We keep getting asked by our steel fabrication customers (tank floors, ship panels, long girders) for a submerged arc welding tractor to go with our 1000 A source. It should drive itself along the plate without a rail and carry its own wire, flux and controls. One welder sets it up, starts it and walks beside it. When the seam is done he pushes it back by hand, but it mustn't creep when stopped. Plan on 400 a year and a works cost under 3,000 euros, with little money up front for tooling.

It must take 1000 A at 44 V through two 120 mm2 cables with M12 lugs. The source also gives it 36 V DC, 8 A continuous and 16 A peak; no mains on board. Wire is mostly 4 mm, sometimes 3 or 5, in 25 kg ISO 544 coils (bore 295 to 305, width 97 to 103). It carries 9 kg of flux at about 1.5 kg a litre. Travel 0.25 to 2 m/min with 150 N of cable drag behind it, and wire 0.4 to 2.5 m/min. It does butts and fillets: the wire must reach a seam 120 mm outside the wheels, lean 40 degrees for a fillet on the same plate, and allow 80 mm of fine adjustment across and 80 mm up and down.

Keep it under 75 kg without wire and flux, and under 1100 mm wide when set for a butt, trailing cables aside. The crane lifts it fully loaded. It has to roll over 12 mm weld beads and live with slag, spatter and flux dust. IEC 60974-1 wants it to stand on a 10 degree slope, and I'd like that at any setting.

# The design

**What stands on the plate**

I start with weight, because the torch hangs outside the wheels. I budget 58 kg empty; with 25 kg of wire and 9 kg of flux that is 92 kg, or 903 N. For slide, feeder, torch and full hopper together I allow 30 kg.

I put the wire line 305 mm from the middle and the tyres' outer faces at 166, so the seam lies 139 mm outside them. The first layout has the control box and reel over the carriage. With the reel empty, 30 kg x 305 mm over 67 kg puts the centre of mass 137 mm off the middle, 29 mm inside the tyre's edge. At about 300 mm up, that tips at 5 or 6 degrees. So I use a column with a beam across it: head on one end, box and reel on the other as counterweight. I estimate 15 degrees at the butt setting.

Box and reel could hang end to end, but 334 + 412 mm outward from the box's inner edge makes the tractor 1280 mm wide. Back to back on two beam clamps, with the box in front on both and the reel behind on the outer one, it is 985 mm.

**Pulling, holding and pushing back**

Rolling drag at 3 % is 27 N, plus 150 N of cable: 177 N, or 10.6 N m on 120 mm wheels. On dusty plate I trust a friction of 0.3. Even with 60 % of the weight on a driven front axle that gives 163 N, which leaves no margin, so a 06B chain drives the rear axle too, and all four wheels grip with 271 N.

The motor is a 60 W, 3000 rpm unit with a 12.5:1 gearhead, followed by a 40:1 worm. That gives 6 rpm and 2.26 m/min. I rate the axle at 17 N m, which is 10.7 W; through a train one third efficient it asks 32 W of the motor. A spur train would waste less but would need a brake. The worm's lead angle is 4.3 degrees, so it holds by itself while friction stays above 0.075. I buy worm and wheel as a matched set.

A worm that holds also stops the welder pushing, so its wheel runs loose on the front axle and a toothed sleeve couples it. Sixty face teeth drop in every 6.3 mm of travel. The hand lever's eccentric pin goes past centre and stays there.

The carriage is a sand casting in A356 with 7 mm walls. At 400 a year a die would load every tractor with tooling, and a welded box would need its bearing and column faces machined after distortion. The casting needs draft, thick pads at the axles, and risers and chills at the bosses. It is open below, so the axles lift in through slots and turned bearing housings close round them. A 3 mm steel skid plate shuts the bottom against slag, 17 mm above the floor.

**Column, beam and fine adjustment**

At full reach the head's 30 kg hangs 480 mm from the column: 141 N m. A 50 x 5 steel tube has about 6.4 cm3 left at its keyway, so it sees 22 MPa. The same tube makes the beam. Both are ground and plated, and slide through one milled aluminium block in PTFE-lined bushes. Ball guides would run lighter, but they cost more and dislike flux.

The three fine adjustments each use an M16 x 2 screw in a bronze nut, because it holds where it is left. Even lifting all 903 N takes 903 x 7.35 mm x tan 12.3 degrees = 1.4 N m in the thread and about 2 with the bushes' friction, or 61 N at the rim of a 66 mm handwheel. The lift has 70 mm, the beam 100 mm, and a separate height slide at the head 100 mm. One nut and one handwheel serve throughout.

The column swings 90 degrees forward from where the beam lies across, and is locked by two brass wedges drawn together by a lever. The head tilts on a half-lap knuckle, where it weighs 30 kg x 237 mm = 70 N m. Plain faces under an M16 nut at 30 N m are pressed with 9.4 kN, and at 0.15 friction they hold 32 N m: the head drops. Seventy-two face teeth hold it in 5 degree steps, even if the nut comes a little slack. A clamp ring behind the slide gives the second tilt.

**Wire, current and flux**

Two toothed V-groove rolls drive the wire, each with 500 N on it from one spring. Flanks at 45 degrees and a friction of 0.3 give 212 N a roll, 424 N in all; I allow 200 N to pull and straighten 4 mm wire. Slipping takes 9.6 N m, and the 150 W worm gear motor is rated at 15. At 138:1 the rolls run at 21.7 rpm, about 3.1 m/min.

Feeder housing, rolls and reel are at wire voltage. A phenolic plate and ring, a glass-filled nylon drive hub, an acetal reel hub and an acetal guide eye keep it from the frame. The torch is a copper bar of 25 mm with a 10 mm bore; at the tip's thread 290 mm2 remain, so 1000 A makes 3.4 A/mm2. The tip ends level with the flux nozzle's mouth, so flux depth equals stick-out.

The hopper is folded and welded from 1.2 mm sheet and holds about 6 litres. A lid of the same sheet lies on the sieve's lips, and one wing screw through the front wall holds it by its upstand. The coil slips over four bars that measure 294 mm across their outsides, between flanges 104 apart; the outer flange comes off by four wing screws.

**Wiring, building and service**

The welding cables are clamped behind the box, and a slack bight follows the head. The travel cable lies in an S beside the column for the swing. Three fuses protect the feed, the travel and the controls. Stop is a latching red mushroom head of 40 mm, because a gloved hand can miss a flush button. It cuts both motors at once and the arc within a second, when the wire has burnt back, and nothing runs until it is turned free. Speed is held by the motors' back-EMF, which saves encoders.

Column and foot go on the carriage first, then worm drive, axles, chain and wheels from below and the sides. Cross block, beam, knuckle and slide follow. The head is built on the bench and hung on one bolt; hopper, reel and box come last. Lid plates on nose and deck give access later.

**Check against the brief**

- Wire reach: met, 131 mm outside the wheel bolts' heads, which stand 8 mm beyond the tyres, and 191 with the beam out, for 120 asked.
- Adjustment: met, 100 mm across and 100 mm up and down, where 80 each would do.
- Fillet lean: met by angle. Tilts of 25 and 40 degrees combine to 46, over the 40 needed. It needs the column swung; with the beam across, the tip reaches the plate only up to about 20 degrees outward. To be tried on a fillet.
- Travel: 2 m/min met with 2.26. The motor has the torque for the cable pull, but with reel and hopper nearly empty the wheels grip with only 58 kg x 9.81 x 0.3 = 171 N for the 150 + 17 = 167 they need, so the tread chosen for the beads must cover this too; that and steadiness at 0.25 are to be tested. Without a rail only the fixed wheels keep its line. The welder trims it by the pointer with the cross screw; the drift along a girder is to be measured.
- Wire feed: 2.5 m/min met with 3.1; the slow end to be tested. If either motor hunts at its slowest, it needs an encoder.
- Wire of 3 and 5 mm: the rolls' groove takes both, and each needs a contact tip of its own bore. Feeding the stiffer 5 mm wire is to be tested: it may ask 200 x (5/4)³ = 390 N of the rolls' 424, and if it slips the spring must press harder.
- Coil: met, 294 mm over the bars for bores from 295, and 104 between the flanges for widths up to 103.
- Flux: not shown. Tilted for a fillet, an open hopper would hold less than the 9 kg, so it has a lid. Under that go 5.9 litres, or 8.9 kg, and the hose takes the last 0.1. That leaves nothing for a flux under 1.5 kg a litre, so a full load must be weighed in, and the walls, sieve and lid raised if it falls short. The lid has half a millimetre of play at its sides and back; how much flux passes there is to be tried at full tilt.
- 1000 A: the clamp takes both M12 lugs; tip and clamp temperatures to be tested; the tip narrows to 80 mm2 at its end, up to 12 A/mm2. The tip is plain copper and will wear faster than a hard alloy, which must replace it if the tests wear it out too soon.
- Supply: the motors alone are rated at 5.5 + 2.5 = 8 A, which would leave the controls nothing. So the drives hold the feed to 5 A and the travel to 2 A, and to 10 and 3.1 A at peak, which leaves the controls at least 1 A. The travel gets no more because 5 A would put 17 x 120 / 32 = 64 N m on a worm set ordered for 40. The feed still has 15 x 5 / 5.5 = 13.6 N m, over the 9.6 at which its rolls slip, and the travel 60 x 2 / 2.5 = 48 W, over the 32 it needs. To be tested.
- Beads: **missed at the grip I trust**. They pass underneath, with 14 mm below the skid plate's screw heads, but at 0.3 the wheels won't climb a 12 mm bead under load: lifting an axle takes 452 x tan 37° = 340 N more, 517 N against 271 of grip. Nearly empty it takes 150 + 17 + 214 = 381 N against 171, so the tyres need a tread good for 0.67 and brushes that clear the dust before them. That is over twice what I trust, so tread and brushes must be chosen by measuring the grip. With ballast and full load, 1069 N in all, the climb takes 150 + 32 + 403 = 585 N, or 35 N m. Twice the rated torque, 34, would fall short, so the travel drive's peak is 40: 75 W of the motor for a moment, at some 3 A. The worm's flanks then bear 230 x √(40/17) = 353 MPa; I order the set for that, and its maker has to confirm it.
- Slag, spatter and dust: skid plate, lids and slide covers keep out the worst; wear is to be tested.
- Width: met, 985 mm of 1100.
- Crane: to be tested. The eye sits on the column, 50 mm behind the middle of the wheelbase and about 300 mm above the centre of mass, so I expect the loaded tractor to hang some 10 degrees nose down.
- Mass: 58 kg budgeted; a rough sum of pieces comes nearer 67. Both are under 75, but the first one must be weighed. Loaded, the heavier figure makes (67 + 34) x 9.81 = 991 N against the budget's 903, so I specify the hoisting load for the full 75 kg: (75 + 34) x 9.81 = 1069 N. Before the first one is hoisted, its eye, column and foot must be proof-loaded with twice that, 2138 N.
- Pushing back: met by the clutch. Its lever draws the sleeve 5.8 mm, out of teeth that mesh 2.8 deep, and on plain plate the full tractor then rolls with 27 N.
- Not creeping: the worm should hold, but greased friction may come near the 0.075 it needs. To be tested on a slope; if it creeps, the travel motor must get a brake.
- 10 degree slope: **missed at some settings**. With the reel empty, hopper full, slides out and column swung about 40 degrees to the rear I estimate 7 degrees, and less with the head tilted far. The fillet doesn't need the head there, so the groove of the swing pin ends the rearward swing with the beam across. The instruction is to run the beam in before swinging with an empty reel. That isn't enough: ballast low in the carriage, within the 7.5 kg left under 75, must secure 10 degrees at the settings that remain, with a far tilted head and the fillet's 55 degrees of forward swing among them. Its mass and place are to be worked out.
- Cost: not costed. Before release the parts, at 400 a year, must be priced against the 3,000 euros, and the patterns with them. Sand castings, lined bushes, bought drives, repeated parts and no encoders serve it.

One more compromise: the free edges of the hopper walls and box sides must be dressed by hand before painting.

**Not yet safe to hoist or let run**

The model below has no ballast, and neither the tread nor the brushes for the beads. Ballast and hoisting proof hold up its release and, like tread and brushes, must be settled before the trials.

design.py (build123d, millimetres) builds the pieces and their assembly, and ends with product, the parts list, where each made piece names the folder of its shop programs. Its other words: bodies: what moves as one, the first standing still; joins: how the copies of a body hold; joints: a tree, each at 0 in the pose drawn; stops: copies that meet at the end of a range; couples: gears, screws, belts and cables; followers: pushed along until they touch; rolls: how it runs on the floor; springs: their two ends; cables: drawn only; order: each copy with the way it comes from, and how far; show: about six seconds of the product at work; along: threaded on before the wire is fixed; carries: the load of its use; yearly: how many are made in a year; spec: the ratings, loads, sizes and flows of such a product; drives: what moves each axis; tools: tool points with their payload. Part 1 of 5:

FILE: design.py
"""Submerged arc welding tractor: a four-wheel carriage, a column and a beam that carries the control box, the reel and the welding head."""

import functools
import math

from build123d import *


X, Y, Z = Vector(1, 0, 0), Vector(0, 1, 0), Vector(0, 0, 1)
LOW = (Align.CENTER, Align.CENTER, Align.MIN)
PITCH = {3: 0.5, 4: 0.7, 5: 0.8, 6: 1, 8: 1.25, 10: 1.5, 12: 1.75, 14: 2, 16: 2, 20: 1.5, 24: 1.5}  # M20 and M24 are fine threads
CLEAR = {3: 3.4, 4: 4.5, 5: 5.5, 6: 6.6, 8: 9, 10: 11, 12: 13}
DRAFT = 1.5

# Carriage
BODY_W, BODY_FRONT, BODY_REAR, BODY_BOTTOM, BODY_WALL, BODY_DRAFT = 224, -265, 250, 20, 7, 1
NOSE_REAR, NOSE_Z, DECK_Z, PAD_RISE, PAD_W, ROOF = -103, 160, 130, 8, 202, 8
COVER_T, BOTTOM_T = 2, 3
NOSE_SCREWS = [(x, y) for x in (-84, 84) for y in (-238, -130)]
DECK_SCREWS = [(x, y) for x in (-84, 84) for y in (-88, 222)]
SEAM_SCREWS = [(x, y) for x in (-84, 84) for y in (30, 70)]  # the deck's two covers meet at the column
BOTTOM_SCREWS = [(x, y) for x in (-84, 84) for y in (-252, 237)]
SERVICE_OPENINGS = ((NOSE_Z, (36, -186), (64, 84)), (DECK_Z, (0, 176), (130, 70)))
WHEEL_D, WHEEL_W, RIM_D = 120, 38, 90
CHAIN_PITCH, CHAIN_LINKS, SPROCKET_TEETH, CHAIN_ROLLER = 9.525, 98, 15, 6.35  # ISO 606 06B-1
WHEELBASE = (CHAIN_LINKS - SPROCKET_TEETH) / 2 * CHAIN_PITCH
AXLE_Y, AXLE_Z = WHEELBASE / 2, WHEEL_D / 2
SEAT_X, BEARING_X, WHEEL_X, AXLE_END, HUB_BOSS, HUB_END = 110, 105, 117, 148, 11, 46
HUB_COLLAR = 29  # it bears on the bearing's inner ring, and closes round the keyway
AXLE_SHIM_T, AXLE_FLOAT = 0.5, 0.02  # shim rings behind the outer rings, picked in steps of 0.1, centre the worm wheel and take up the end float
HOUSING_D, HOUSING_FLANGE, HOUSING_BOLT_R = 50, 78, 31
HOUSING_BOLT_ANGLES = (0, 120, 240)
SPROCKET_SHOULDER, SPROCKET_L, SPROCKET_T, WORM_SHOULDER, SPRING_SHOULDER = -69.5, 25, 5.3, -7, 94.5
CHAIN_X = SPROCKET_SHOULDER - SPROCKET_L + SPROCKET_T / 2
WHEEL_KEY_X, SPROCKET_KEY_X, SLEEVE_KEY_X = 134, -82, 18  # DIN 6885 keys, 6 x 6
GUIDE_X, GUIDE_BOLTS = -102.5, (-42, 42)
# Worm gear, 40:1: a matched set whose flanks bear 230 MPa at the rated torque and 353 at the peak, in a closed case of grease
WORM_X, WORM_MODULE, WORM_TEETH, WORM_D = -45, 1.5, 40, 20
WORM_LEAD = math.pi * WORM_MODULE
WORM_HELIX = math.degrees(math.atan(WORM_MODULE / WORM_D))
WORM_Z = AXLE_Z + (WORM_MODULE * WORM_TEETH + WORM_D) / 2
WORM_THREAD, WORM_GROOVE_TIP, WORM_BACKLASH, WORM_WHEEL_W = (14, 48), 1.1, 0.05, 16
CASE_FRONT, CASE_REAR, CASE_TOP, CASE_W, CASE_FLANGE = -236, -150, 148, 64, 16
CASE_RIBS, CASE_PIN, CASE_PIN_L = (-222, -166), 6, 20  # a dowel in each rib of the roof sets the worm square to the axle
CASE_SCREWS, CASE_PINS = [(WORM_X + x, y) for x in (-20, 20) for y in CASE_RIBS], [(WORM_X, y) for y in CASE_RIBS]
CASE_SHIM_T = 0.5  # picked from 0.3 to 0.8 by the backlash, it sets the centre distance
WORM_FLOAT, HUB_FLOAT = 0.2, 0.05  # behind the worm's front bearing, and on each side of the wheel's hub
MOTOR_FRAME, MOTOR_OFFSET, MOTOR_BOLT_CIRCLE = 60, 10, 70
HUB_SEAT, HUB_SHOULDER, HUB_BORE, HUB_GAP, HUB_KEY_L = 36, 42, 25, 0.5, 14
CASE_AXLE_Y, CASE_AXLE_Z, CASE_STEP = -AXLE_Y - CASE_REAR, AXLE_Z - WORM_Z, -16.5
PAN_W, PAN_L, PAN_DEPTH, PAN_FLANGE, PAN_WALL, PAN_ROOM = 46, 76, 37, 8, 3, (21, 69)
PAN_SCREWS = [(x, y) for x in (-18, 18) for y in (-28, 28)]
# Clutch
CLUTCH_X, CLUTCH_THROW, CLUTCH_PHASE, CLUTCH_PIN, CLUTCH_SHAFT = 12, 4, 55, 6, 18  # thrown out, the pin lies 28 degrees past centre
PEG_SPAN, PEG_D, PEG_L = 53, 14, 74
LEVER_D, LEVER_RISE, LEVER_Y, LEVER_ANGLE, LEVER_BEND_R, LEVER_TAIL, LEVER_REACH = 10, 12, -304, 35, 15, 15, 88
CLUTCH_SWING = 180 - math.degrees(math.asin((LEVER_RISE + (PEG_D + LEVER_D) / 2) / PEG_SPAN))
JAWS, JAW_D, JAW_BORE, JAW_H, JAW_PLAY, JAW_LEAD_IN = 60, 68, 56, 3, 0.2, 1.35  # the clutch drops in at every 6.3 mm of travel
SLEEVE_FACE = WORM_SHOULDER + JAW_H + 0.2
SLEEVE_FLANGE = CLUTCH_X - CLUTCH_THROW * math.cos(math.radians(CLUTCH_PHASE)) + CLUTCH_PIN / 2
SLEEVE_KEYWAY_W, SLEEVE_KEYWAY_TO = 6.05, 15.3  # DIN 6885 sliding fit, 6 D10
CLUTCH_SPRING_L = SPRING_SHOULDER - SLEEVE_FLANGE - 6
GLAND_AT = (66, 122)  # on the deck beside the column, where the swing asks least of the cable

# Column and beam
TUBE_STOCK, TUBE_BORE, TUBE_D = 50, 40, 49.9  # drawn tube 50 x 5, ground and plated so that it slides in bushes of 50
TUBE_END_D, TONGUE_NECK = 48.9, 13  # ends that are welded on stay inside the ground face where they pass a bush or the foot
TUBE_LEAD_IN, TUBE_LEAD_IN_L = 0.4, 1.5  # it spares the bushes' lining
COLUMN_Y, FOOT_Z, FOOT_D, FOOT_T, FOOT_BOSS, FOOT_H, FOOT_BOLT_R, FOOT_LOCK_Z = 50, 129, 130, 18, 76, 74, 51, 52
COTTER_D, COTTER_X, COTTER_GAP, COTTER_L, FOOT_LUG, FOOT_LUG_H, FOOT_FACING = 20, -31, 10, 21, (-49, 22), 69, 1.5
THRUST_T, PLUG_D, PLUG_T, PLUG_NECK, CAP_T, COLUMN_L = 2, 76, 6, 10, 12, 398
COLUMN_Z = FOOT_Z + THRUST_T + PLUG_T + PLUG_NECK
SWING_PIN_R, SWING_PIN, SWING_PIN_L, DECK_T = 33, 8, 22, FOOT_Z - DECK_Z + ROOF  # held at both ends, by deck and foot
STOP_R, STOP_PIN, STOP_PIN_SEAT, STOP_PIN_OUT = 15.5, 10, 12, 6  # pins in arc grooves end the tilts
PIN_PRESS = 0.02  # the holes of m6 pins are reamed so much under size
BEAM_Y, BEAM_Z, BEAM_LEFT, BEAM_RIGHT = -10, 448, -345, 28
SWING, TILT, LEAN = 90, 45, 5
LIFT, CROSS, HEIGHT, FORE_AFT = (-35, 35), (-40, 60), (-60, 40), (0, 70)
BLOCK_H, BLOCK_LOW, BLOCK_SIDE, BEAM_SLEEVE, BLOCK_NOTCH, GUIDE_Z, LOCK_Z = 80, -80, 39, 100, 29, -20, -52
BUSH_D, BUSH_L, SCREW_BUSH_D, SCREW_BUSH_L, SCREW_BUSH_T, THRUST_H = 55, 20, 14, 12, 1, 9
LIFT_OFFSET, CROSS_SCREW_Y, CROSS_SCREW_Z = 90, 98, 15  # both handwheels lie behind the column, with 25 round them for the fingers
CROSS_OFFSET = math.hypot(CROSS_SCREW_Y, CROSS_SCREW_Z)
BLOCK_WALL = BLOCK_SIDE - TUBE_D / 2
KEYWAY_W, KEYWAY_DEPTH, GUIDE_KEY_L, GUIDE_KEY_T, GUIDE_KEY_SCREWS = 10, 3, 36, 5, (-24, 24)
BRACKET_T, LIFT_BRACKET_Z, CROSS_BRACKET_X = 24, -135, -161
LEAD_D, LIFT_SCREW_L, CROSS_SCREW_L, JOURNAL_D, WHEEL_SEAT, NUT_D, NUT_L, NUT_FLANGE, NUT_FLANGE_T = 16, 116, 181, 12, 26, 22, 30, 25, 4
COLLAR_D, COLLAR_T, SCREW_SHIM_T = 22, 6, 1
HANDWHEEL_D, HANDWHEEL_T, HANDWHEEL_H, HANDWHEEL_HUB, HANDWHEEL_SCREW = 66, 12, 42, 26, 12
CLAMP_W, CLAMP_FRONT, CLAMP_REAR, CLAMP_BOLTS, CLAMP_X = 30, 55, 56, (-22, 22), (-320, -250)
PIVOT_X, PIVOT_D, LAP_T, KNUCKLE_L, KNUCKLE_FLANGE, KNUCKLE_FLANGE_T = 68, 16, 20, 80, 68, 8
TILT_TEETH, TILT_RING, TILT_TIP, LAP_RELIEF, TILT_LIFT = 72, (21, 24.5), 0.6, 1, 1.5  # Hirth teeth of 60 degrees lock the head at every 5 degrees
TILT_ROOT = math.tan(math.radians(90 / TILT_TEETH)) / math.tan(math.radians(30))  # the slope of their roots
PIVOT_L, PIVOT_WASHER_T, PIVOT_NUT_T, HOLDER_NUT_T = 85, 3, 14.8, 8
HOLDER_Y = -(LAP_T + PIVOT_WASHER_T + PIVOT_NUT_T + TILT_LIFT + HOLDER_NUT_T)  # the holder's lock nut stops the pivot's nut once the teeth are free
SWIVEL_BOLTS = [(y, z) for y in (-36, 36) for z in (-22, 22)]
ROD_D, ROD_Y, ROD_START, ROD_RISE, ROD_CRANK, ROD_TOP, ROD_BEND_R = 10, -90, -14, 97, 95, 372, 20

# Height slide
SLIDE_X = PIVOT_X + KNUCKLE_L
SLIDE_W, SLIDE_L, SLIDE_BASE_T, SLIDE_END_T, SLIDE_DEPTH, SLIDE_AXIS = 100, 174, 12, 15, 38, 27
SLIDE_RODS, SLIDE_END_BOLTS, SLIDE_ROD_D, SLIDE_ROD_SEAT = (-35, 35), (-22, 22), 16, 8
SLIDE_COVER_SCREWS = (-60, 60)
SADDLE_L, SADDLE_W, SADDLE_Z, SADDLE_FACE, SADDLE_BOLT_Y = 74, 98, -sum(HEIGHT) / 2, 16, 17
SADDLE_RECESS = SCREW_BUSH_T + COLLAR_T + 1 + NUT_FLANGE_T  # the screw's collar goes in under the nut
ARM_T, ARM_H, ARM_BEND_R, ARM_REAR, ARM_RIGHT = 8, 60, 15, 102, 292
ARM_X = SLIDE_X + SLIDE_AXIS + SADDLE_FACE
ARM_BOLTS = [(x, z) for x in (242, 278) for z in (-17, 17)]

# Feeder: its sizes count from the wire line, the middle between the rolls and the back of the housing
WIRE_D, WIRE_X, WIRE_Y, FEED_Z, WIRE_PLANE = 4, 305, -180, -44, 38
FEED_MODULE, FEED_TEETH, FEED_BACKLASH, FEED_GEAR_W, FEED_SPREAD, ROLL_R = 2, 25, 0.2, 12, 40, 24
FEED_CENTRES = FEED_MODULE * FEED_TEETH
ROLL_V = FEED_CENTRES * math.sin(math.radians(FEED_SPREAD))
CENTRE_U = -ROLL_R - FEED_CENTRES * math.cos(math.radians(FEED_SPREAD))
FLOOR_T, PAD_W_FEED, RIM_H, BOSS_H, HOUSING_V = 10, 16, 30, 55, 88
ROLL_D, ROLL_W, ROLL_HUB, RING_D, RING_T = 46, 19, 24, 50, 17  # without wire the pressure rolls land on the feed rolls, 1.5 before a lever could meet a ring nut
PRESSURE_U, STRAIGHT_U, SLIDER_BOLT_U, THUMB_W, THUMB_LUG_U, THUMB_LUG_H = 17, 15, 34, 23, (49, 66.5), 34
PIVOT_UV, TIE_UV, LEVER_W, LEVER_T, LEVER_PAD = (30, 71), (77, 41), 46, 15.8, 12
ROLL_BORE, ROLL_AXLE_L, ROLL_SEAT, ROLL_HEAD, ROLL_HEAD_T, ROLL_BOSS = 12.1, 66, 16, 20, 2, 30
LEVER_BORE, LEVER_SEAT, LEVER_SEAT_L, LEVER_COLLAR, LEVER_COLLAR_T = 10.1, 10, 20, 16, 2
LEVER_BOSS_W, LEVER_PIVOT_L = LEVER_W - LEVER_COLLAR_T, LEVER_COLLAR_T + LEVER_T + 0.2
TIE_SPRING_L, HANDLE_D, HANDLE_L, HANDLE_THREAD = 70, 42, 64, 30
ROLL_MODULE, ROLL_TEETH, ROLL_THINNING = 0.5, 90, 0.1  # teeth on the feed rolls bite the wire
INSULATOR_T, GEARBOX_DEPTH, GEARBOX_U, GEARBOX_V = 16, 68, (-125, -13), (-53, 89)
INSULATOR_SCREWS = [(-116, 80), (-116, 41), (-116, -45), (-22, 78), (-22, -44)]
FEEDER_SCREWS = [(-95, 0), (-70, 36), (-70, -36), (-12, 0)]
RIB_U, RIB_V, RIB_END, RIB_T, RIB_TOP = -82, 48, -36, 4, 15  # a frame of ribs on the housing's floor, which ends under the roll gears
CENTRE_NECK, CENTRE_HEX, CENTRE_KEY_AT, CENTRE_KEY_L, PILOT_D, PILOT_SEAT = 28, 30, 17, 56, 36, 4
GEARBOX_BACK = WIRE_Y + WIRE_PLANE + INSULATOR_T + GEARBOX_DEPTH
FEED_MOTOR_U, FEED_MOTOR_W, FEED_MOTOR_D, FEED_MOTOR_L, FEED_FLANGE = -83, -51, 70, 131, (82, 66, 6)
POST_X, POST_Y, POST_ARM_Z = 279, -100, 118

# Torch: lengths count down from the housing
TORCH_Z, TORCH_D, TORCH_BORE, TORCH_L = FEED_Z - HOUSING_V + 3, 25, 10, 275
TORCH_STUD, TIP_STUD, TIP_THREAD, TIP_BORE, TIP_MOUTH, TORCH_FLATS = 23, 18, 16, 4.3, 12, (-235, -220)
SLEEVE_L, POINTER_RING_L, SLEEVE_WASHER_T, CABLE_CLAMP_L, CABLE_BOLT, CONE_RING_AT, CONE_RING_L = 80, 20, 3, 43, 43, 148, 16
CABLE_CLAMP_AT = SLEEVE_L + POINTER_RING_L + SLEEVE_WASHER_T
CLAMP_EARS, CLAMP_EAR_END, PINCH_Y, PINCH_SCREWS = (-17, 13), 29, 22, (-11, -32)  # behind the torch
FLUX_TUBE_D, FLUX_TUBE_L, NOZZLE_L, NOZZLE_D = 50, 105, 51, 37
TIP_L = CONE_RING_AT + CONE_RING_L + FLUX_TUBE_L + NOZZLE_L - TORCH_L  # the tip ends in the nozzle's mouth: the flux lies as deep as the wire sticks out, 30 to 40
SPOUT_D, SPOUT_ANGLE, SPOUT_DROP, SPOUT_MITRE_R, SPOUT_L, HOSE_D = 28, 40, 68, 16, 75, 35
POINTER_TURN, POINTER_OUT, POINTER_ARM_END, POINTER_SLOPE, POINTER_L, POINTER_TAIL = -13, 94, 131, 53, 340, 38
POINTER_LUG, POINTER_LUG_W, POINTER_SPIGOT, POINTER_LOCK = 32, 24, 14, 24

# Hopper, for 6 litres: inside sizes, from the front wall and the top of the funnel
HOPPER_AT, HOPPER_T, HOPPER_BEND_R = (346, 25, -17), 1.2, 3  # at every setting it leaves 25 round the handwheel for the fingers
HOPPER_HALF, HOPPER_DEPTH, HOPPER_FRONT_H, HOPPER_BACK_H = 111, 122, 206, 170  # the walls end behind the feeder and the slide
FUNNEL_H, FUNNEL_HALF, FUNNEL_DEPTH, OUTLET_ANGLE, OUTLET_AT = 120, 26, 52, 40, 39
FUNNEL_FRONT_H = FUNNEL_H - FUNNEL_DEPTH * math.tan(math.radians(OUTLET_ANGLE))
FUNNEL_FRONT_HALF = HOPPER_HALF - (HOPPER_HALF - FUNNEL_HALF) * FUNNEL_FRONT_H / FUNNEL_H
SIEVE_Z, SIEVE_T, SIEVE_RIM, SIEVE_LIP, LEDGE, FLUX_KG = 140, 2, 28, 14, 10, 9
LID_Z, LID_H, LID_PLAY, LID_SCREW = SIEVE_Z + SIEVE_RIM, 36, 0.5, 20
GATE_D, GATE_AT, GATE_FLATS, OUTLET_L, OUTLET_BORE, HOSE_LAP = 28, 27, 34, 50, 18, 23
GATE_HEAD, GATE_TURN, GATE_PIN, GATE_PIN_R, GATE_PIN_ANGLE = 40, 90, 4, 18, 135

# Reel
FULL_COIL_KG, DRAWN_COIL_KG = 25, 10.5
REEL_D, REEL_RING, REEL_SPOKE, REEL_T, REEL_W, REEL_TURN, REEL_Y, REEL_Z = 412, 28, 52, 2.5, 104, 28, 126, -14
COIL_BORE, COIL_W, COIL_D, COIL_BAR_D, SPINDLE_D, REEL_HUB_D, REEL_SPIGOT = 300, 100, 336, 16, 25, 70, 44.6
REEL_BORE = 45.2  # powder coated, the flange still slips over the hub's spigot
DRAG_SPRING_L, DRAG_NECK, DRAG_FLATS = 20, 16, 13
COIL_SEAT = 294  # ISO 544 coils are 295 to 305 in the bore and 97 to 103 wide
COIL_BAR_R = (COIL_SEAT - COIL_BAR_D) / 2

# Control box: its sizes count from the middle of the panel's back
BOX_W, BOX_H, BOX_DEPTH, BOX_T, BOX_LIP, BOX_BEND_R, PANEL_T = 334, 247, 171, 1.5, 22, 1.5, 2
BOX_X, BOX_Z = -242, -26.5
BOX_PLATE, BOX_PLATE_T = [(13, -21), (13, 105), (-163, 105), (-163, -112), (-135, -112), (-135, -21)], 3
WELD_CABLE_D, MOTOR_CABLE_D = 22, 9
TWIN_UV = (-149, -85)  # a twin clamp takes the drag of the welding cables, far enough from the torch to leave it a bight
TWIN_L, TWIN_W, TWIN_H, TWIN_SPACING, TWIN_BORE, TWIN_PLATE_T = 67, 30, 37, 36, 21.3, 3  # DIN 3015-3, group 3: its bores squeeze the rubber
PANEL_SCREWS = [(u, v) for u in (-156, 156) for v in (-111, 111)]
METERS, METER_CUTOUT = [(u, 74) for u in (-95, 0, 95)], (76, 39.5)
KNOBS = [(u, 3) for u in (-100, 0, 100)]
BUTTONS = [(u, -63) for u in (-115, -70)]
TOGGLES, INCH_SWITCHES = [(u, -63) for u in (-23, 23)], [(u, -63) for u in (69, 115)]  # mode and direction; wire and carriage, which spring back
SOCKET_W, MAIN_SOCKET_U, MOTOR_SOCKETS_U = -41, -45, (35, 88)
LOUVRE, LOUVRES, LOUVRE_PITCH, LOUVRE_TOP = (66, 7, 4), 7, 11, 78
CONTROL_BOARD, DRIVE_BOARD, BOARD_T, BOARD_INSET, STANDOFF_L = (140, 120), (130, 70), 1.6, 5, 10
CONTROL_PLUGS = {"supply": (-50, -52), "feed supply": (-36, -52), "travel supply": (47, -52), "feed": (-8, -49), "travel": (20, -49), "buttons": (58, -2),
                 "source": (-48, 54), "meters": (-24, 54), "knobs": (16, 54), "switches": (44, 54), "inch": (57, 6)}
DRIVE_PLUGS = {"supply": (-44, -26), "motor": (40, -28), "link": (-30, 29)}
CONTROL_BOARD_AT, DRIVE_BOARDS_AT = (88, 40), [(-68, -62), (72, -62)]


def sin(degrees):
    return math.sin(math.radians(degrees))


def cos(degrees):
    return math.cos(math.radians(degrees))


def at(point, way=Z, toward=None):
    """A place with its z along way and its x toward."""
    return Plane(point, x_dir=toward, z_dir=way).location


def half_section(points):
    with BuildSketch(Plane.XZ) as half:
        Polygon(*points, align=None)
    return half.sketch


def stepped(start, outside, inside=(), edge=0.5):
    """Half section of a turned piece from (diameter, end) steps; every outer corner has a lead-in chamfer."""
    def run(steps):
        ends = [start] + [end for _, end in steps]
        return [(d / 2, z) for k, (d, _) in enumerate(steps) for z in ends[k:k + 2]]

    corners = [Vector(p) for p in run(outside) + run(inside or [(0, outside[-1][1])])[::-1]]
    points = []
    for before, corner, after in zip(corners[-1:] + corners, corners, corners[1:] + corners[:1]):
        a, b = corner - before, after - corner
        size = min(edge, 0.4 * a.length, 0.4 * b.length)
        points += [corner - a.normalized() * size, corner + b.normalized() * size] if corner.X > 0 and a.cross(b).Z > 0 and size >= 0.2 else [corner]
    return half_section([(p.X, p.Y) for p in points])


def drill(points, way, d, depth):
    with Locations(*[at(p, way) for p in points]):
        Cylinder(d / 2, depth, align=LOW, mode=Mode.SUBTRACT)


def tap(points, way, d, depth):
    """Blind tapped holes, drilled three pitches deeper than the thread."""
    drill(points, way, d, depth)
    drill(points, way, round(d - PITCH[d] + 0.01, 1), depth + 3 * PITCH[d])


def span(xs, ys, zs, mode=Mode.SUBTRACT):
    """A box between the given limits."""
    with Locations((sum(xs) / 2, sum(ys) / 2, sum(zs) / 2)):
        Box(xs[1] - xs[0], ys[1] - ys[0], zs[1] - zs[0], mode=mode)


def keyway(z, length, width, floor):
    with BuildSketch(Plane((floor, 0, z), x_dir=Z, z_dir=X)) as slot:
        SlotOverall(length, width)
    return slot.sketch


def arc_groove(plane):
    """The way of a stop pin, about the plane's x."""
    with BuildSketch(plane) as groove:
        SlotArc(CenterArc((0, 0), STOP_R, -TILT, 2 * TILT, mode=Mode.PRIVATE), STOP_PIN + 0.2)
    return groove.sketch


def rounded(plane, points, radius):
    with BuildSketch(plane) as outline:
        Polygon(*points, align=None)
        fillet(outline.vertices(), radius)
    return outline.sketch


def drafted(xs, ys, zs, corner, edge, draft=DRAFT):
    """A block that narrows upward, with round corners and a round top edge."""
    with BuildPart() as block:
        with BuildSketch(Plane.XY.offset(zs[0])):
            with Locations((sum(xs) / 2, sum(ys) / 2)):
                RectangleRounded(xs[1] - xs[0], ys[1] - ys[0], corner)
        extrude(amount=zs[1] - zs[0], taper=draft)
        if edge:
            fillet(block.faces().sort_by(Axis.Z)[-1].edges(), edge)
    return block.part


def gear_outline(module, teeth, backlash, addendum=1):
    """Involute teeth of 20 degrees, one of them on +x."""
    pitch = module * teeth / 2
    base, root, tip = pitch * cos(20), pitch - 1.25 * module, pitch + addendum * module
    involute = lambda r: math.tan(math.acos(base / r)) - math.acos(base / r)
    half = lambda r: (math.pi * module / 2 - backlash) / (2 * pitch) + involute(pitch) - involute(max(r, base))
    low = max(root, base)
    with BuildSketch() as wheel:
        with BuildLine():
            for k in range(teeth):
                on = lambda r, side, k=k: Vector(r, 0).rotate(Axis.Z, 360 * k / teeth + side * math.degrees(half(r)))
                for side in (-1, 1):
                    ThreePointArc(on(low, side), on(pitch, side), on(tip, side))
                    if low > root:
                        Line(on(root, side), on(low, side))
                ThreePointArc(on(tip, -1), on(tip, 0), on(tip, 1))
                Line(on(root, 1), on(root, -1, k + 1))
        make_face()
    return wheel.sketch


def round_about(radius, angles):
    return [(radius * cos(a), radius * sin(a)) for a in angles]


def board_holes(size):
    return [(i * (size[0] / 2 - BOARD_INSET), j * (size[1] / 2 - BOARD_INSET)) for i in (-1, 1) for j in (-1, 1)]


FOOT_BOLTS = round_about(FOOT_BOLT_R, range(45, 360, 90))
MOTOR_BOLTS = [(x, y - MOTOR_OFFSET) for x, y in round_about(MOTOR_BOLT_CIRCLE / 2, range(45, 360, 90))]
STANDOFFS = [(c[0] + u, c[1] + v) for c, size in [(CONTROL_BOARD_AT, CONTROL_BOARD)] + [(c, DRIVE_BOARD) for c in DRIVE_BOARDS_AT] for u, v in board_holes(size)]
BOX_BOLTS = [(x - BOX_X, z - BOX_Z) for x in CLAMP_X for z in CLAMP_BOLTS]
HOUSING_BOLTS = round_about(HOUSING_BOLT_R, HOUSING_BOLT_ANGLES)
AXLE_SHIM_AT = BEARING_X - SEAT_X - AXLE_FLOAT - AXLE_SHIM_T
FRONT_SEAT = BODY_FRONT + 2.5  # the front wall is milled flat


# ---------------------------------------------------------------- carriage

@functools.cache
def body_outside():
    half, pad = BODY_W / 2, PAD_W / 2
    with BuildPart() as shell:
        add(drafted((-half, half), (BODY_FRONT, NOSE_REAR), (BODY_BOTTOM, NOSE_Z - PAD_RISE), 12, 7, BODY_DRAFT))
        add(drafted((-half, half), (NOSE_REAR - 50, BODY_REAR), (BODY_BOTTOM, DECK_Z - PAD_RISE), 12, 7, BODY_DRAFT))
        add(drafted((-pad, pad), (BODY_FRONT + 11, NOSE_REAR - 11), (NOSE_Z - 12, NOSE_Z), 8, 2, 3))  # pads for the covers
        add(drafted((-pad, pad), (NOSE_REAR - 20, BODY_REAR - 11), (DECK_Z - 12, DECK_Z), 8, 2, 3))
    return shell.part


@functools.cache
def body_room():
    """The hollow of the carriage."""
    half, pad, front, rear = BODY_W / 2 - BODY_WALL, PAD_W / 2 - ROOF, BODY_FRONT + BODY_WALL, BODY_REAR - BODY_WALL
    with BuildPart() as room:
        add(drafted((-half, half), (front, NOSE_REAR - BODY_WALL), (BODY_BOTTOM, NOSE_Z - PAD_RISE - BODY_WALL), 9, 4, BODY_DRAFT))
        add(drafted((-half, half), (NOSE_REAR - 50, rear), (BODY_BOTTOM, DECK_Z - PAD_RISE - BODY_WALL), 9, 4, BODY_DRAFT))
        add(drafted((-pad, pad), (front + 12, NOSE_REAR - 19), (NOSE_Z - 20, NOSE_Z - ROOF), 8, 4, 3))
        add(drafted((-pad, pad), (NOSE_REAR - 40, rear - 12), (DECK_Z - 20, DECK_Z - ROOF), 8, 4, 3))
        for side, y, length in [(s, a * AXLE_Y, 84) for s in (-1, 1) for a in (-1, 1)] + [(-1, 0, 124)]:  # thicker walls for the housings and the chain guide
            add(drafted(sorted((side * 102, side * 125)), (y - length / 2, y + length / 2), (BODY_BOTTOM, DECK_Z), 6, 0, -BODY_DRAFT), mode=Mode.SUBTRACT)
        for x, y in BOTTOM_SCREWS:  # bosses for the bottom cover
            add(drafted((x - 7, x + 7), sorted((y - math.copysign(7, y), y + math.copysign(20, y))), (BODY_BOTTOM, NOSE_Z), 6, 0, -BODY_DRAFT), mode=Mode.SUBTRACT)
        for x, r in ((CLUTCH_X - PEG_SPAN, 9), (CLUTCH_X, 19), (CLUTCH_X + PEG_SPAN, 9)):  # bosses for the clutch
            with Locations(at((x, front - 1, AXLE_Z), Y)):
                Cone(r + 2, r, 8.5, align=LOW, mode=Mode.SUBTRACT)
        add(drafted((-half - 5, half + 5), (COLUMN_Y - 4, COLUMN_Y + 4), (96, DECK_Z), 1, 0, -DRAFT), mode=Mode.SUBTRACT)  # rib under the column
        for y in CASE_RIBS:  # ribs for the worm case
            add(drafted((WORM_X - 28, WORM_X + 28), (y - 8, y + 8), (CASE_TOP - 2, NOSE_Z), 6, 0, -3), mode=Mode.SUBTRACT)
    return room.part


def make_carriage_body():
    with BuildPart() as body:
        add(body_outside())
        add(body_room(), mode=Mode.SUBTRACT)
        for side in (-1, 1):
            for y in (-AXLE_Y, AXLE_Y):
                with BuildSketch(Plane.YZ.offset(side * SEAT_X)):  # seat of the housing's flange
                    with Locations((y, AXLE_Z - 20)):
                        SlotCenterToCenter(40, HOUSING_FLANGE + 2, rotation=90)
                extrude(amount=side * 5, mode=Mode.SUBTRACT)
                drill([(side * SEAT_X, y, AXLE_Z)], -side * X, HOUSING_D, 12)
                span(sorted((side * 98, side * 115)), (y - 14, y + 14), (0, AXLE_Z))  # the axle is lifted in through this slot
                drill([(side * SEAT_X, y + dy, AXLE_Z + dz) for dz, dy in HOUSING_BOLTS], -side * X, 6, 12)
        drill([(-SEAT_X, y, AXLE_Z) for y in GUIDE_BOLTS], -X, 20, 5)
        drill([(-SEAT_X, y, AXLE_Z) for y in GUIDE_BOLTS], X, CLEAR[8], 12)
        with BuildSketch():  # face for the chain guide
            with Locations((GUIDE_X + 10, 0)):
                SlotCenterToCenter(130, 20, rotation=90)
        extrude(amount=AXLE_Z + 19, mode=Mode.SUBTRACT)
        span((WORM_X - 34, WORM_X + 34), (CASE_FRONT, CASE_REAR), (CASE_TOP - 3, CASE_TOP))
        drill([(0, COLUMN_Y, FOOT_Z)], Z, FOOT_D + 2, 5)
        drill([(x, COLUMN_Y + y, FOOT_Z) for x, y in FOOT_BOLTS], -Z, CLEAR[10], 9)
        drill([(0, COLUMN_Y + SWING_PIN_R, FOOT_Z)], -Z, SWING_PIN - PIN_PRESS, 9)
        drill([(x, y, NOSE_Z) for x, y in CASE_SCREWS], -Z, CLEAR[6], 14)
        drill([(x, y, NOSE_Z) for x, y in CASE_PINS], -Z, CASE_PIN + PIN_PRESS, 14)
        drill([(x, y, NOSE_Z) for x, y in NOSE_SCREWS], -Z, 4, ROOF + 1)
        drill([(x, y, DECK_Z) for x, y in DECK_SCREWS + SEAM_SCREWS], -Z, 4, ROOF + 1)
        drill([(*GLAND_AT, DECK_Z)], -Z, 16, ROOF + 1)
        tap([(x, y, BODY_BOTTOM) for x, y in BOTTOM_SCREWS], Z, 5, 12)
        for z, centre, size in SERVICE_OPENINGS:
            with BuildSketch(Plane.XY.offset(z)):
                with Locations(centre):
                    RectangleRounded(*size, 12)
            extrude(amount=-ROOF - 1, mode=Mode.SUBTRACT)
        span((-BODY_W, BODY_W), (BODY_FRONT - 1, FRONT_SEAT), (0, NOSE_Z))
        for x, z, d in [(CLUTCH_X, AXLE_Z, 25)] + [(CLUTCH_X + s * PEG_SPAN, AXLE_Z, 8) for s in (-1, 1)]:
            drill([(x, FRONT_SEAT, z)], Y, d, 14)
    return body.part


def cover(ys, screws, width=PAD_W - 6):
    with BuildSketch() as plate:
        with Locations((0, sum(ys) / 2)):
            RectangleRounded(width, ys[1] - ys[0], 6)
        for d, places in screws.items():
            with Locations(*places):
                Circle(d / 2, mode=Mode.SUBTRACT)
    return plate.sketch


def make_nose_cover():
    with BuildPart() as plate:
        extrude(cover((BODY_FRONT + 14, NOSE_REAR - 14), {CLEAR[4]: NOSE_SCREWS, 12: CASE_SCREWS}), COVER_T)
    return plate.part


def deck_half(ys):
    with BuildPart() as plate:
        extrude(cover(ys, {CLEAR[4]: DECK_SCREWS + SEAM_SCREWS, FOOT_D + 2: [(0, COLUMN_Y)], 16.5: [GLAND_AT]}), COVER_T)
    return plate.part


def make_middle_cover():
    return deck_half((NOSE_REAR + 3, COLUMN_Y - 0.5))


def make_deck_cover():
    return deck_half((COLUMN_Y + 0.5, BODY_REAR - 14))


def make_bottom_cover():  # a steel skid plate: it runs over slag and spatter, and keeps the weight low
    with BuildPart() as plate:
        extrude(cover((BODY_FRONT + 3, BODY_REAR - 3), {CLEAR[5]: BOTTOM_SCREWS}, 2 * SEAT_X - 2), BOTTOM_T)
    return plate.part


def make_bearing_housing():  # seat for a 6004
    flange = WHEEL_X - SEAT_X
    with BuildPart() as housing:
        revolve(stepped(-9, [(HOUSING_D - 0.04, 0), (HOUSING_FLANGE, flange)], [(36, AXLE_SHIM_AT), (42, flange)]), Axis.Z)
        with Locations(*[(x, y, flange) for x, y in HOUSING_BOLTS]):
            CounterSinkHole(CLEAR[6] / 2, 6.72, flange, 90)
    return housing.part


def axle(middle, keys):
    with BuildPart() as shaft:
        revolve(stepped(-AXLE_END, [(19.97, -WHEEL_X), (20.01, -BEARING_X), (19.97, SPROCKET_SHOULDER), *middle, (20.01, WHEEL_X), (19.97, AXLE_END)]), Axis.Z)
        for z, length, floor in [(-WHEEL_KEY_X, 25, 6.5), (WHEEL_KEY_X, 25, 6.5), (SPROCKET_KEY_X, 20, 6.5), *keys]:
            extrude(keyway(z, length, 6, floor), 8, mode=Mode.SUBTRACT)
        for side in (-1, 1):
            tap([(0, 0, side * AXLE_END)], -side * Z, 8, 16)
    return shaft.part


def make_front_axle():
    return axle([(21.95, WORM_SHOULDER + HUB_FLOAT), (29, WORM_SHOULDER + JAW_H), (25, SPRING_SHOULDER), (19.97, BEARING_X)], [(SLEEVE_KEY_X, 32, 9)])


def make_rear_axle():
    return axle([(25, BEARING_X)], [])


def make_axle_spacer():
    with BuildPart() as spacer:
        revolve(stepped(0, [(26, BEARING_X - SPRING_SHOULDER)], [(20.2, BEARING_X - SPRING_SHOULDER)]), Axis.Z)
    return spacer.part


def make_spring_seat():
    with BuildPart() as seat:
        revolve(stepped(0, [(45, 3), (26, BEARING_X - SPRING_SHOULDER)], [(20.2, BEARING_X - SPRING_SHOULDER)]), Axis.Z)
    return seat.part


def make_wheel_hub():
    with BuildPart() as hub:
        revolve(stepped(0, [(HUB_COLLAR, 3), (36, HUB_BOSS), (RIM_D, HUB_BOSS + WHEEL_W)], [(20, HUB_END), (RIM_D - 12, HUB_BOSS + WHEEL_W)]), Axis.Z)
        with BuildSketch(Plane.XY.offset(HUB_END)):  # dish
            Circle(RIM_D / 2 - 6)
            Circle(17, mode=Mode.SUBTRACT)
        extrude(amount=-10, mode=Mode.SUBTRACT)
        drill([(x, y, 0) for x, y in round_about(28, range(30, 360, 60))], Z, 13, HUB_END)
        span((0, 12.8), (-3, 3), (0, HUB_END))
    return hub.part


def make_tyre():
    r, half = WHEEL_D / 2, WHEEL_W / 2
    with BuildPart() as tyre:
        side = [(RIM_D / 2 + 0.05, half), (r, half), (r, 4), (r - 5, 1.5)]
        revolve(half_section([(a, -b) for a, b in side] + side[::-1]), Axis.Z)
        fillet([e for e in tyre.edges().filter_by(GeomType.CIRCLE) if e.radius > r - 4.5], 2.5)
    return tyre.part


def make_wheel_washer():
    with BuildPart() as washer:
        revolve(stepped(0, [(30, 4)], [(8.5, 4)]), Axis.Z)
    return washer.part


def make_worm():  # single start, right hand, hardened and ground; its ends are turned to order
    tip, root = WORM_D / 2 + WORM_MODULE, WORM_D / 2 - 1.25 * WORM_MODULE
    flank = (tip + 0.3 - root) * math.tan(math.radians(20))
    middle = -AXLE_Y - CASE_FRONT - 6
    with BuildPart() as worm:
        revolve(stepped(0, [(10.01, 8), (14, WORM_THREAD[0]), (2 * tip, WORM_THREAD[1]), (15.8, 67), (19, 71), (15.01, 79.5)], [(0, 54), (8, 79.5)]), Axis.Z)
        groove = half_section([(root, -WORM_GROOVE_TIP / 2), (tip + 0.3, -WORM_GROOVE_TIP / 2 - flank), (tip + 0.3, WORM_GROOVE_TIP / 2 + flank), (root, WORM_GROOVE_TIP / 2)])
        turn = sweep(groove, Edge.make_helix(WORM_LEAD, WORM_LEAD, WORM_D / 2), is_frenet=True, mode=Mode.PRIVATE)
        for k in range(-5, 4):
            add(Pos(0, 0, middle + k * WORM_LEAD) * turn, mode=Mode.SUBTRACT)
        drill([(0, 0, 60)], X, 5, 9)  # set screw on the motor shaft's flat
    return worm.part


def make_worm_wheel():
    half, pitch = WORM_WHEEL_W / 2, WORM_MODULE * WORM_TEETH / 2
    twist = math.degrees(WORM_WHEEL_W * math.tan(math.radians(WORM_HELIX)) / pitch)
    with BuildPart() as wheel:
        teeth = Pos(0, 0, -half) * Rot(0, 0, -twist / 2) * gear_outline(WORM_MODULE, WORM_TEETH, WORM_BACKLASH, 1.4).face()
        add(Solid.extrude_linear_with_rotation(teeth, (0, 0, 0), (0, 0, WORM_WHEEL_W), twist))
        with Locations(Rot(0, 0, 180 / WORM_TEETH)):  # throat
            Torus(pitch + WORM_D / 2, WORM_D / 2 - WORM_MODULE, mode=Mode.SUBTRACT)
        drill([(0, 0, -half)], Z, HUB_SEAT, WORM_WHEEL_W)
        span((0, HUB_SEAT / 2 + 2.8), (-3, 3), (-half, half))
    return wheel.part


def jaw_gaps(tips, way, turn):
    """Cuts the face teeth of the clutch, whose tips lie at that height and point that way: square flanks, and a roof that leads them in."""
    half, reach = 90 / JAWS, (JAW_BORE / 2 - 1, JAW_D / 2 + 1)
    flank = [(r * cos(half), r * sin(half) + JAW_PLAY / 4) for r in reach]
    with BuildPart(mode=Mode.PRIVATE) as gap:
        with BuildSketch():
            Polygon(*[(x, -y) for x, y in flank], *flank[::-1], align=None)
        extrude(amount=-JAW_H)
        with BuildSketch(Plane.YZ.offset(reach[0])):
            Polygon((0, -JAW_LEAD_IN), (JAW_LEAD_IN, 0), (-JAW_LEAD_IN, 0), align=None)
        extrude(amount=reach[1] - reach[0])
    with Locations(*[at((0, 0, tips), way, X) * Rot(0, 0, turn + 360 * k / JAWS) for k in range(JAWS)]):
        add(gap.part, mode=Mode.SUBTRACT)


def make_clutch_hub():  # it carries the worm wheel and runs loose on the axle
    left, right, tips = WORM_X - WORM_WHEEL_W / 2, WORM_X + WORM_WHEEL_W / 2, WORM_SHOULDER + JAW_H
    with BuildPart() as hub:
        revolve(stepped(SPROCKET_SHOULDER + HUB_FLOAT, [(HUB_SEAT - 0.1, left), (HUB_SEAT + 0.05, right), (HUB_SHOULDER, WORM_SHOULDER - 5), (JAW_D, tips)], [(HUB_BORE, WORM_SHOULDER), (JAW_BORE, tips)], edge=0.3), Axis.Z)
        extrude(keyway(WORM_X, HUB_KEY_L, 6, HUB_SEAT / 2 - 3.5), 8, mode=Mode.SUBTRACT)
        jaw_gaps(tips, Z, 0)
    return hub.part


def make_clutch_sleeve():
    flange = SLEEVE_FLANGE - SLEEVE_FACE
    with BuildPart() as sleeve:
        revolve(stepped(-JAW_H, [(JAW_D, 4), (38, flange), (50, flange + 6), (37, flange + 18)], [(JAW_BORE, 0), (25.1, flange + 18)], edge=0.3), Axis.Z)
        jaw_gaps(-JAW_H, -Z, 180 / JAWS)
        span((0, SLEEVE_KEYWAY_TO), (-SLEEVE_KEYWAY_W / 2, SLEEVE_KEYWAY_W / 2), (0, flange + 18))
    return sleeve.part


def hub_passage(y, z):
    """The halves of the two holes by which the clutch hub leaves the grease room."""
    for way, d in ((-X, HUB_SEAT), (X, HUB_SHOULDER)):
        drill([(0, y, z)], way, d + 2 * HUB_GAP, PAN_W / 2)


def make_worm_case():  # about the worm's axis and the motor's face; it is split at the axle
    length, top = CASE_REAR - CASE_FRONT, CASE_TOP - CASE_SHIM_T - WORM_Z
    with BuildPart() as case:
        span((-CASE_W / 2, CASE_W / 2), (-length, 0), (CASE_STEP, top), Mode.ADD)
        with BuildSketch(Plane.XY.offset(CASE_AXLE_Z)) as skirt:
            Rectangle(PAN_W, length, align=(Align.CENTER, Align.MAX))
            Rectangle(CASE_W, CASE_FLANGE, align=(Align.CENTER, Align.MAX))
            fillet([v for v in skirt.vertices() if abs(v.Y + CASE_FLANGE) < 0.01 and abs(v.X) < CASE_W / 2 - 1], 6.5)
        extrude(amount=CASE_STEP - CASE_AXLE_Z)
        for y, size, roof in ((-42, 60, 17), (CASE_AXLE_Y, PAN_ROOM[1], CASE_STEP)):  # grease room
            with BuildSketch(Plane.XY.offset(roof)):
                with Locations((0, y)):
                    RectangleRounded(26, size, 6.5)
            extrude(amount=-60, mode=Mode.SUBTRACT)
        hub_passage(CASE_AXLE_Y, CASE_AXLE_Z)
        drill([(0, 0, 0)], -Y, 32, 19)  # 6002
        drill([(0, -60, 0)], -Y, 26, 20 + WORM_FLOAT)  # 6000
        drill([(0, -70, 0)], -Y, 20, 12)
        tap([(x - WORM_X, y - CASE_REAR, top) for x, y in CASE_SCREWS], -Z, 6, 15)
        drill([(x - WORM_X, y - CASE_REAR, top) for x, y in CASE_PINS], -Z, CASE_PIN - PIN_PRESS, CASE_PIN_L / 2)
        tap([(x, CASE_AXLE_Y + y, CASE_AXLE_Z) for x, y in PAN_SCREWS], Z, 4, 10)
        tap([(x, 0, z) for x, z in MOTOR_BOLTS], -Y, 4, 12)
    return case.part


def make_case_shim():
    with BuildPart() as shim:
        with BuildSketch():
            with Locations((WORM_X, sum(CASE_RIBS) / 2)):
                RectangleRounded(CASE_W - 4, CASE_RIBS[1] - CASE_RIBS[0] + 18, 3)
            for d, places in ((CLEAR[6], CASE_SCREWS), (CASE_PIN + 0.3, CASE_PINS)):
                with Locations(*places):
                    Circle(d / 2, mode=Mode.SUBTRACT)
        extrude(amount=CASE_SHIM_T)
    return shim.part


def make_worm_pan():  # about the axle; it closes the case and holds its grease
    with BuildPart() as pan:
        for width, depth in ((PAN_W, PAN_FLANGE), (PAN_ROOM[0] + 2 * PAN_WALL, PAN_DEPTH)):
            with BuildSketch():
                RectangleRounded(width, PAN_L, 3)
            extrude(amount=-depth)
        with BuildSketch():
            RectangleRounded(*PAN_ROOM, 6.5)
        extrude(amount=PAN_WALL - PAN_DEPTH, mode=Mode.SUBTRACT)
        hub_passage(0, 0)
        drill([(x, y, 0) for x, y in PAN_SCREWS], -Z, CLEAR[4], PAN_FLANGE)
    return pan.part


def make_chain_guide():
    with BuildPart() as guide:
        with BuildSketch():
            RectangleRounded(120, 36.8, 10)
        extrude(amount=19)
        drill([(y, 0, 0) for y in GUIDE_BOLTS], Z, 8, 19)
    return guide.part


def make_clutch_bush():
    with BuildPart() as bush:
        revolve(stepped(-28, [(25.07, 0), (36, 26)], [(CLUTCH_SHAFT, 26)]), Axis.Z)
        drill([(0, 0, 13)], X, 5, 20)  # its locked screw runs in the shaft's groove
    return bush.part


def make_clutch_shaft():
    """Along z from the bush's seat in the wall; the lever leaves the head at its angle, and the pin stands off the middle."""
    inner, lever = FRONT_SEAT + AXLE_Y + 36, FRONT_SEAT - LEVER_Y
    with BuildPart() as shaft:
        revolve(stepped(inner, [(CLUTCH_SHAFT - 0.08, 10.35), (14, 15.65), (CLUTCH_SHAFT - 0.08, 26.2), (28, lever + 13)], edge=0.3), Axis.Z)
        drill([(-CLUTCH_THROW * cos(CLUTCH_PHASE - LEVER_ANGLE), -CLUTCH_THROW * sin(CLUTCH_PHASE - LEVER_ANGLE), inner)], Z, CLUTCH_PIN - PIN_PRESS, 11.5)
        drill([(-15, 0, lever)], X, LEVER_D + 0.1, 30)
        drill([(0, 0, lever)], Z, 6, 13)
    return shaft.part


LEVER_PATH = [(-LEVER_TAIL * cos(LEVER_ANGLE), -LEVER_TAIL * sin(LEVER_ANGLE)), (LEVER_RISE / math.tan(math.radians(LEVER_ANGLE)), LEVER_RISE), (LEVER_REACH, LEVER_RISE)]


def make_clutch_lever():
    with BuildPart() as lever:
        with BuildLine() as path:
            FilletPolyline(*LEVER_PATH, radius=LEVER_BEND_R)
        with BuildSketch(Plane(path.wire() @ 0, z_dir=path.wire() % 0)):
            Circle(LEVER_D / 2)
        sweep(path=path.wire())
    return lever.part


def make_stop_peg():
    with BuildPart() as peg:
        revolve(stepped(-12, [(8, -2.5), (6, 0), (PEG_D, PEG_L)], edge=0.9), Axis.Z)
        for side in (-1, 1):  # spanner flats
            span(sorted((side * 6, side * 10)), (-10, 10), (PEG_L - 7, PEG_L))
    return peg.part

# ---------------------------------------------------------------- column, beam and slides

@functools.cache
def foot_casting():
    """The outside of the column's foot, with the lug for the cotters."""
    lean, (reach, half) = math.tan(math.radians(BODY_DRAFT)), FOOT_LUG
    flange = FOOT_T + FOOT_FACING
    with BuildPart() as foot:
        revolve(half_section([(0, 0), (FOOT_D / 2, 0), (FOOT_D / 2 - 2 * lean * flange, flange), (FOOT_BOSS / 2 + lean * (FOOT_H - flange), flange), (FOOT_BOSS / 2, FOOT_H), (0, FOOT_H)]), Axis.Z)
        fillet(foot.edges().filter_by(GeomType.CIRCLE).group_by(Axis.Z)[1], 2.5)
        add(drafted((reach, 0), (-half, half), (FOOT_T, FOOT_LUG_H), 5, 3, BODY_DRAFT))
        fillet(foot.edges(Select.NEW), 2)
    return foot.part


def make_column_foot():
    with BuildPart() as foot:
        add(foot_casting())
        drill([(0, 0, 0)], Z, PLUG_D + 1, THRUST_T + PLUG_T + 0.3)
        drill([(0, 0, 0)], Z, TUBE_STOCK, FOOT_H)
        drill([(x, y, 0) for x, y in FOOT_BOLTS], Z, CLEAR[10], FOOT_T)
        drill([(x, y, FOOT_T) for x, y in FOOT_BOLTS], Z, 22, 10)
        drill([(COTTER_X, -FOOT_BOSS / 2, FOOT_LOCK_Z)], Y, COTTER_D, FOOT_BOSS)
        drill([(0, SWING_PIN_R, 0)], Z, SWING_PIN + 0.1, SWING_PIN_L - DECK_T + 0.5)
    return foot.part


def cotter(bore):
    """Along z from the column's middle plane. The lever draws two of them onto the column as wedges: 100 N on it holds 100 N m.."""
    with BuildPart() as wedge:
        revolve(stepped(COTTER_GAP / 2, [(COTTER_D - 0.06, COTTER_GAP / 2 + COTTER_L)], [(bore, COTTER_GAP / 2 + COTTER_L)]), Axis.Z)
        drill([(-COTTER_X, -COTTER_D, 0)], Y, TUBE_STOCK, 2 * COTTER_D)
    return wedge.part


def make_lock_cotter():
    return cotter(10.5)


def make_cotter_nut():
    return cotter(10)


def make_thrust_washer():
    with BuildPart() as washer:
        with BuildSketch():
            Circle(PLUG_D / 2)
            Circle(22, mode=Mode.SUBTRACT)
            with Locations((0, SWING_PIN_R + 5)):  # the swing pin keeps it from turning
                SlotCenterToCenter(10, SWING_PIN + 0.6, rotation=90, mode=Mode.SUBTRACT)
        extrude(amount=THRUST_T)
    return washer.part


def make_column_plug():
    low, r, spigot = -PLUG_NECK - PLUG_T, TUBE_END_D / 2, TUBE_BORE / 2 - 0.15
    with BuildPart() as plug:
        flange = [(0, low), (PLUG_D / 2 - 0.5, low), (PLUG_D / 2, low + 0.5), (PLUG_D / 2, -PLUG_NECK - 0.5), (PLUG_D / 2 - 0.5, -PLUG_NECK), (r, -PLUG_NECK)]
        revolve(half_section(flange + [(r, -3), (r - 3, 0), (spigot, 0), (spigot, 11), (spigot - 1, 12), (0, 12)]), Axis.Z)  # its weld lies in the chamfer and is dressed flush
        with BuildSketch(Plane.XY.offset(low)) as way_of_pin:  # a quarter turn, forward from the beam's place across
            with Locations((SWING_PIN / 2, -SWING_PIN / 2)):
                Rectangle(PLUG_D, PLUG_D, align=(Align.MAX, Align.MIN))
            Circle(SWING_PIN_R - SWING_PIN / 2 - 0.5, mode=Mode.SUBTRACT)
            fillet(way_of_pin.vertices().sort_by_distance((0, 0, low))[:2], 3.5)
        extrude(amount=PLUG_T, mode=Mode.SUBTRACT)
        drill([(0, 0, low)], Z, 10, 30)  # vent
    return plug.part


def tube_face(length):
    """The ground face of a tube, as (radius, z), with a lead-in at each end."""
    r = TUBE_D / 2
    return [(r - TUBE_LEAD_IN, 0), (r, TUBE_LEAD_IN_L), (r, length - TUBE_LEAD_IN_L), (r - TUBE_LEAD_IN, length)]


def tube(length, slot_at, travel):
    """Ground tube with a keyway on +x, whose ends stop the slide."""
    with BuildPart() as pipe:
        revolve(half_section([(TUBE_BORE / 2, 0), *tube_face(length), (TUBE_BORE / 2, length)]), Axis.Z)
        extrude(keyway(slot_at, travel + GUIDE_KEY_L, KEYWAY_W, TUBE_D / 2 - KEYWAY_DEPTH), 5, mode=Mode.SUBTRACT)
    return pipe.part


def make_column_tube():
    return tube(COLUMN_L, BEAM_Z + GUIDE_Z - COLUMN_Z + sum(LIFT) / 2, LIFT[1] - LIFT[0])


def make_beam_tube():
    return tube(BEAM_RIGHT - BEAM_LEFT, -BEAM_LEFT - BEAM_SLEEVE / 2 - sum(CROSS) / 2, CROSS[1] - CROSS[0])


def make_column_cap():
    with BuildPart() as cap:
        revolve(stepped(-12, [(TUBE_BORE - 0.3, 0), (TUBE_END_D, CAP_T)], [(12, CAP_T)], edge=1), Axis.Z)
    return cap.part


BEAM_KEY_AT, COLUMN_KEY_AT = at((-BLOCK_SIDE, 0, -BEAM_SLEEVE / 2), -X, Z), at((COLUMN_Y - BEAM_Y, GUIDE_Z, -BLOCK_SIDE), -Z, Y)


def make_cross_block():
    """About the beam's axis, which lies along z."""
    column, half, side = COLUMN_Y - BEAM_Y, BLOCK_H / 2, BLOCK_SIDE
    lug, boss = column + LIFT_OFFSET + 22, CROSS_SCREW_Y + 16
    outline = [(-side, half), (-side, -half), (column - side, -half), (column - side, BLOCK_LOW), (lug, BLOCK_LOW), (lug, BLOCK_LOW + 32),
               (column + side, BLOCK_LOW + 32), (column + side, -16), (boss, 0), (boss, half)]
    with BuildPart() as block:
        extrude(rounded(Plane.XY.offset(-side), outline, 11), 2 * side, dir=Z)
        extrude(rounded(Plane.XY.offset(-side), [(-side, half), (-side, -half), (side, -half), (side, half)], 11), BEAM_SLEEVE - side, dir=-Z)
        span((-side - 1, BLOCK_NOTCH), (-100, 100), (0, side))  # room for the knuckle when the beam is drawn in
        for start, way, length in ((Vector(0, 0, -BEAM_SLEEVE), Z, BEAM_SLEEVE), (Vector(column, BLOCK_LOW, 0), Y, half - BLOCK_LOW)):
            drill([start], way, TUBE_STOCK + 1, length)
            drill([start, start + way * (length - BUSH_L)], way, BUSH_D, BUSH_L)
        drill([(CROSS_SCREW_Y, CROSS_SCREW_Z, -side)], Z, SCREW_BUSH_D, 2 * side)
        drill([(column + LIFT_OFFSET, BLOCK_LOW, 0)], Y, NUT_D, 32)
        for place in (BEAM_KEY_AT, COLUMN_KEY_AT):  # guide keys
            with BuildSketch(Plane(place)):
                SlotOverall(GUIDE_KEY_L, KEYWAY_W)
            extrude(amount=-16, mode=Mode.SUBTRACT)
            drill([(place * Pos(u, 0, 0)).position for u in GUIDE_KEY_SCREWS], -place.z_axis.direction, 5, 16)
        drill([(0, 0, -BEAM_SLEEVE / 2)], Y, 10, half)  # clamping levers
        drill([(column, LOCK_Z, 0)], Z, 10, side)
    return block.part


def make_guide_key():  # it passes the block's wall and runs in the tube's keyway, whose flank bears 30 MPa at most
    with BuildPart() as key:
        with BuildSketch():
            RectangleRounded(2 * GUIDE_KEY_SCREWS[1] + 12, 16, 3)
        extrude(amount=GUIDE_KEY_T)
        with BuildSketch():
            SlotOverall(GUIDE_KEY_L - 0.04, KEYWAY_W - 0.04)
        extrude(amount=-BLOCK_WALL - KEYWAY_DEPTH + 0.3)
        drill([(u, 0, 0) for u in GUIDE_KEY_SCREWS], Z, CLEAR[5], GUIDE_KEY_T)
    return key.part


def make_lock_pad():
    with BuildPart() as pad:
        revolve(stepped(0, [(8, 3)], edge=0.3), Axis.Z)
    return pad.part
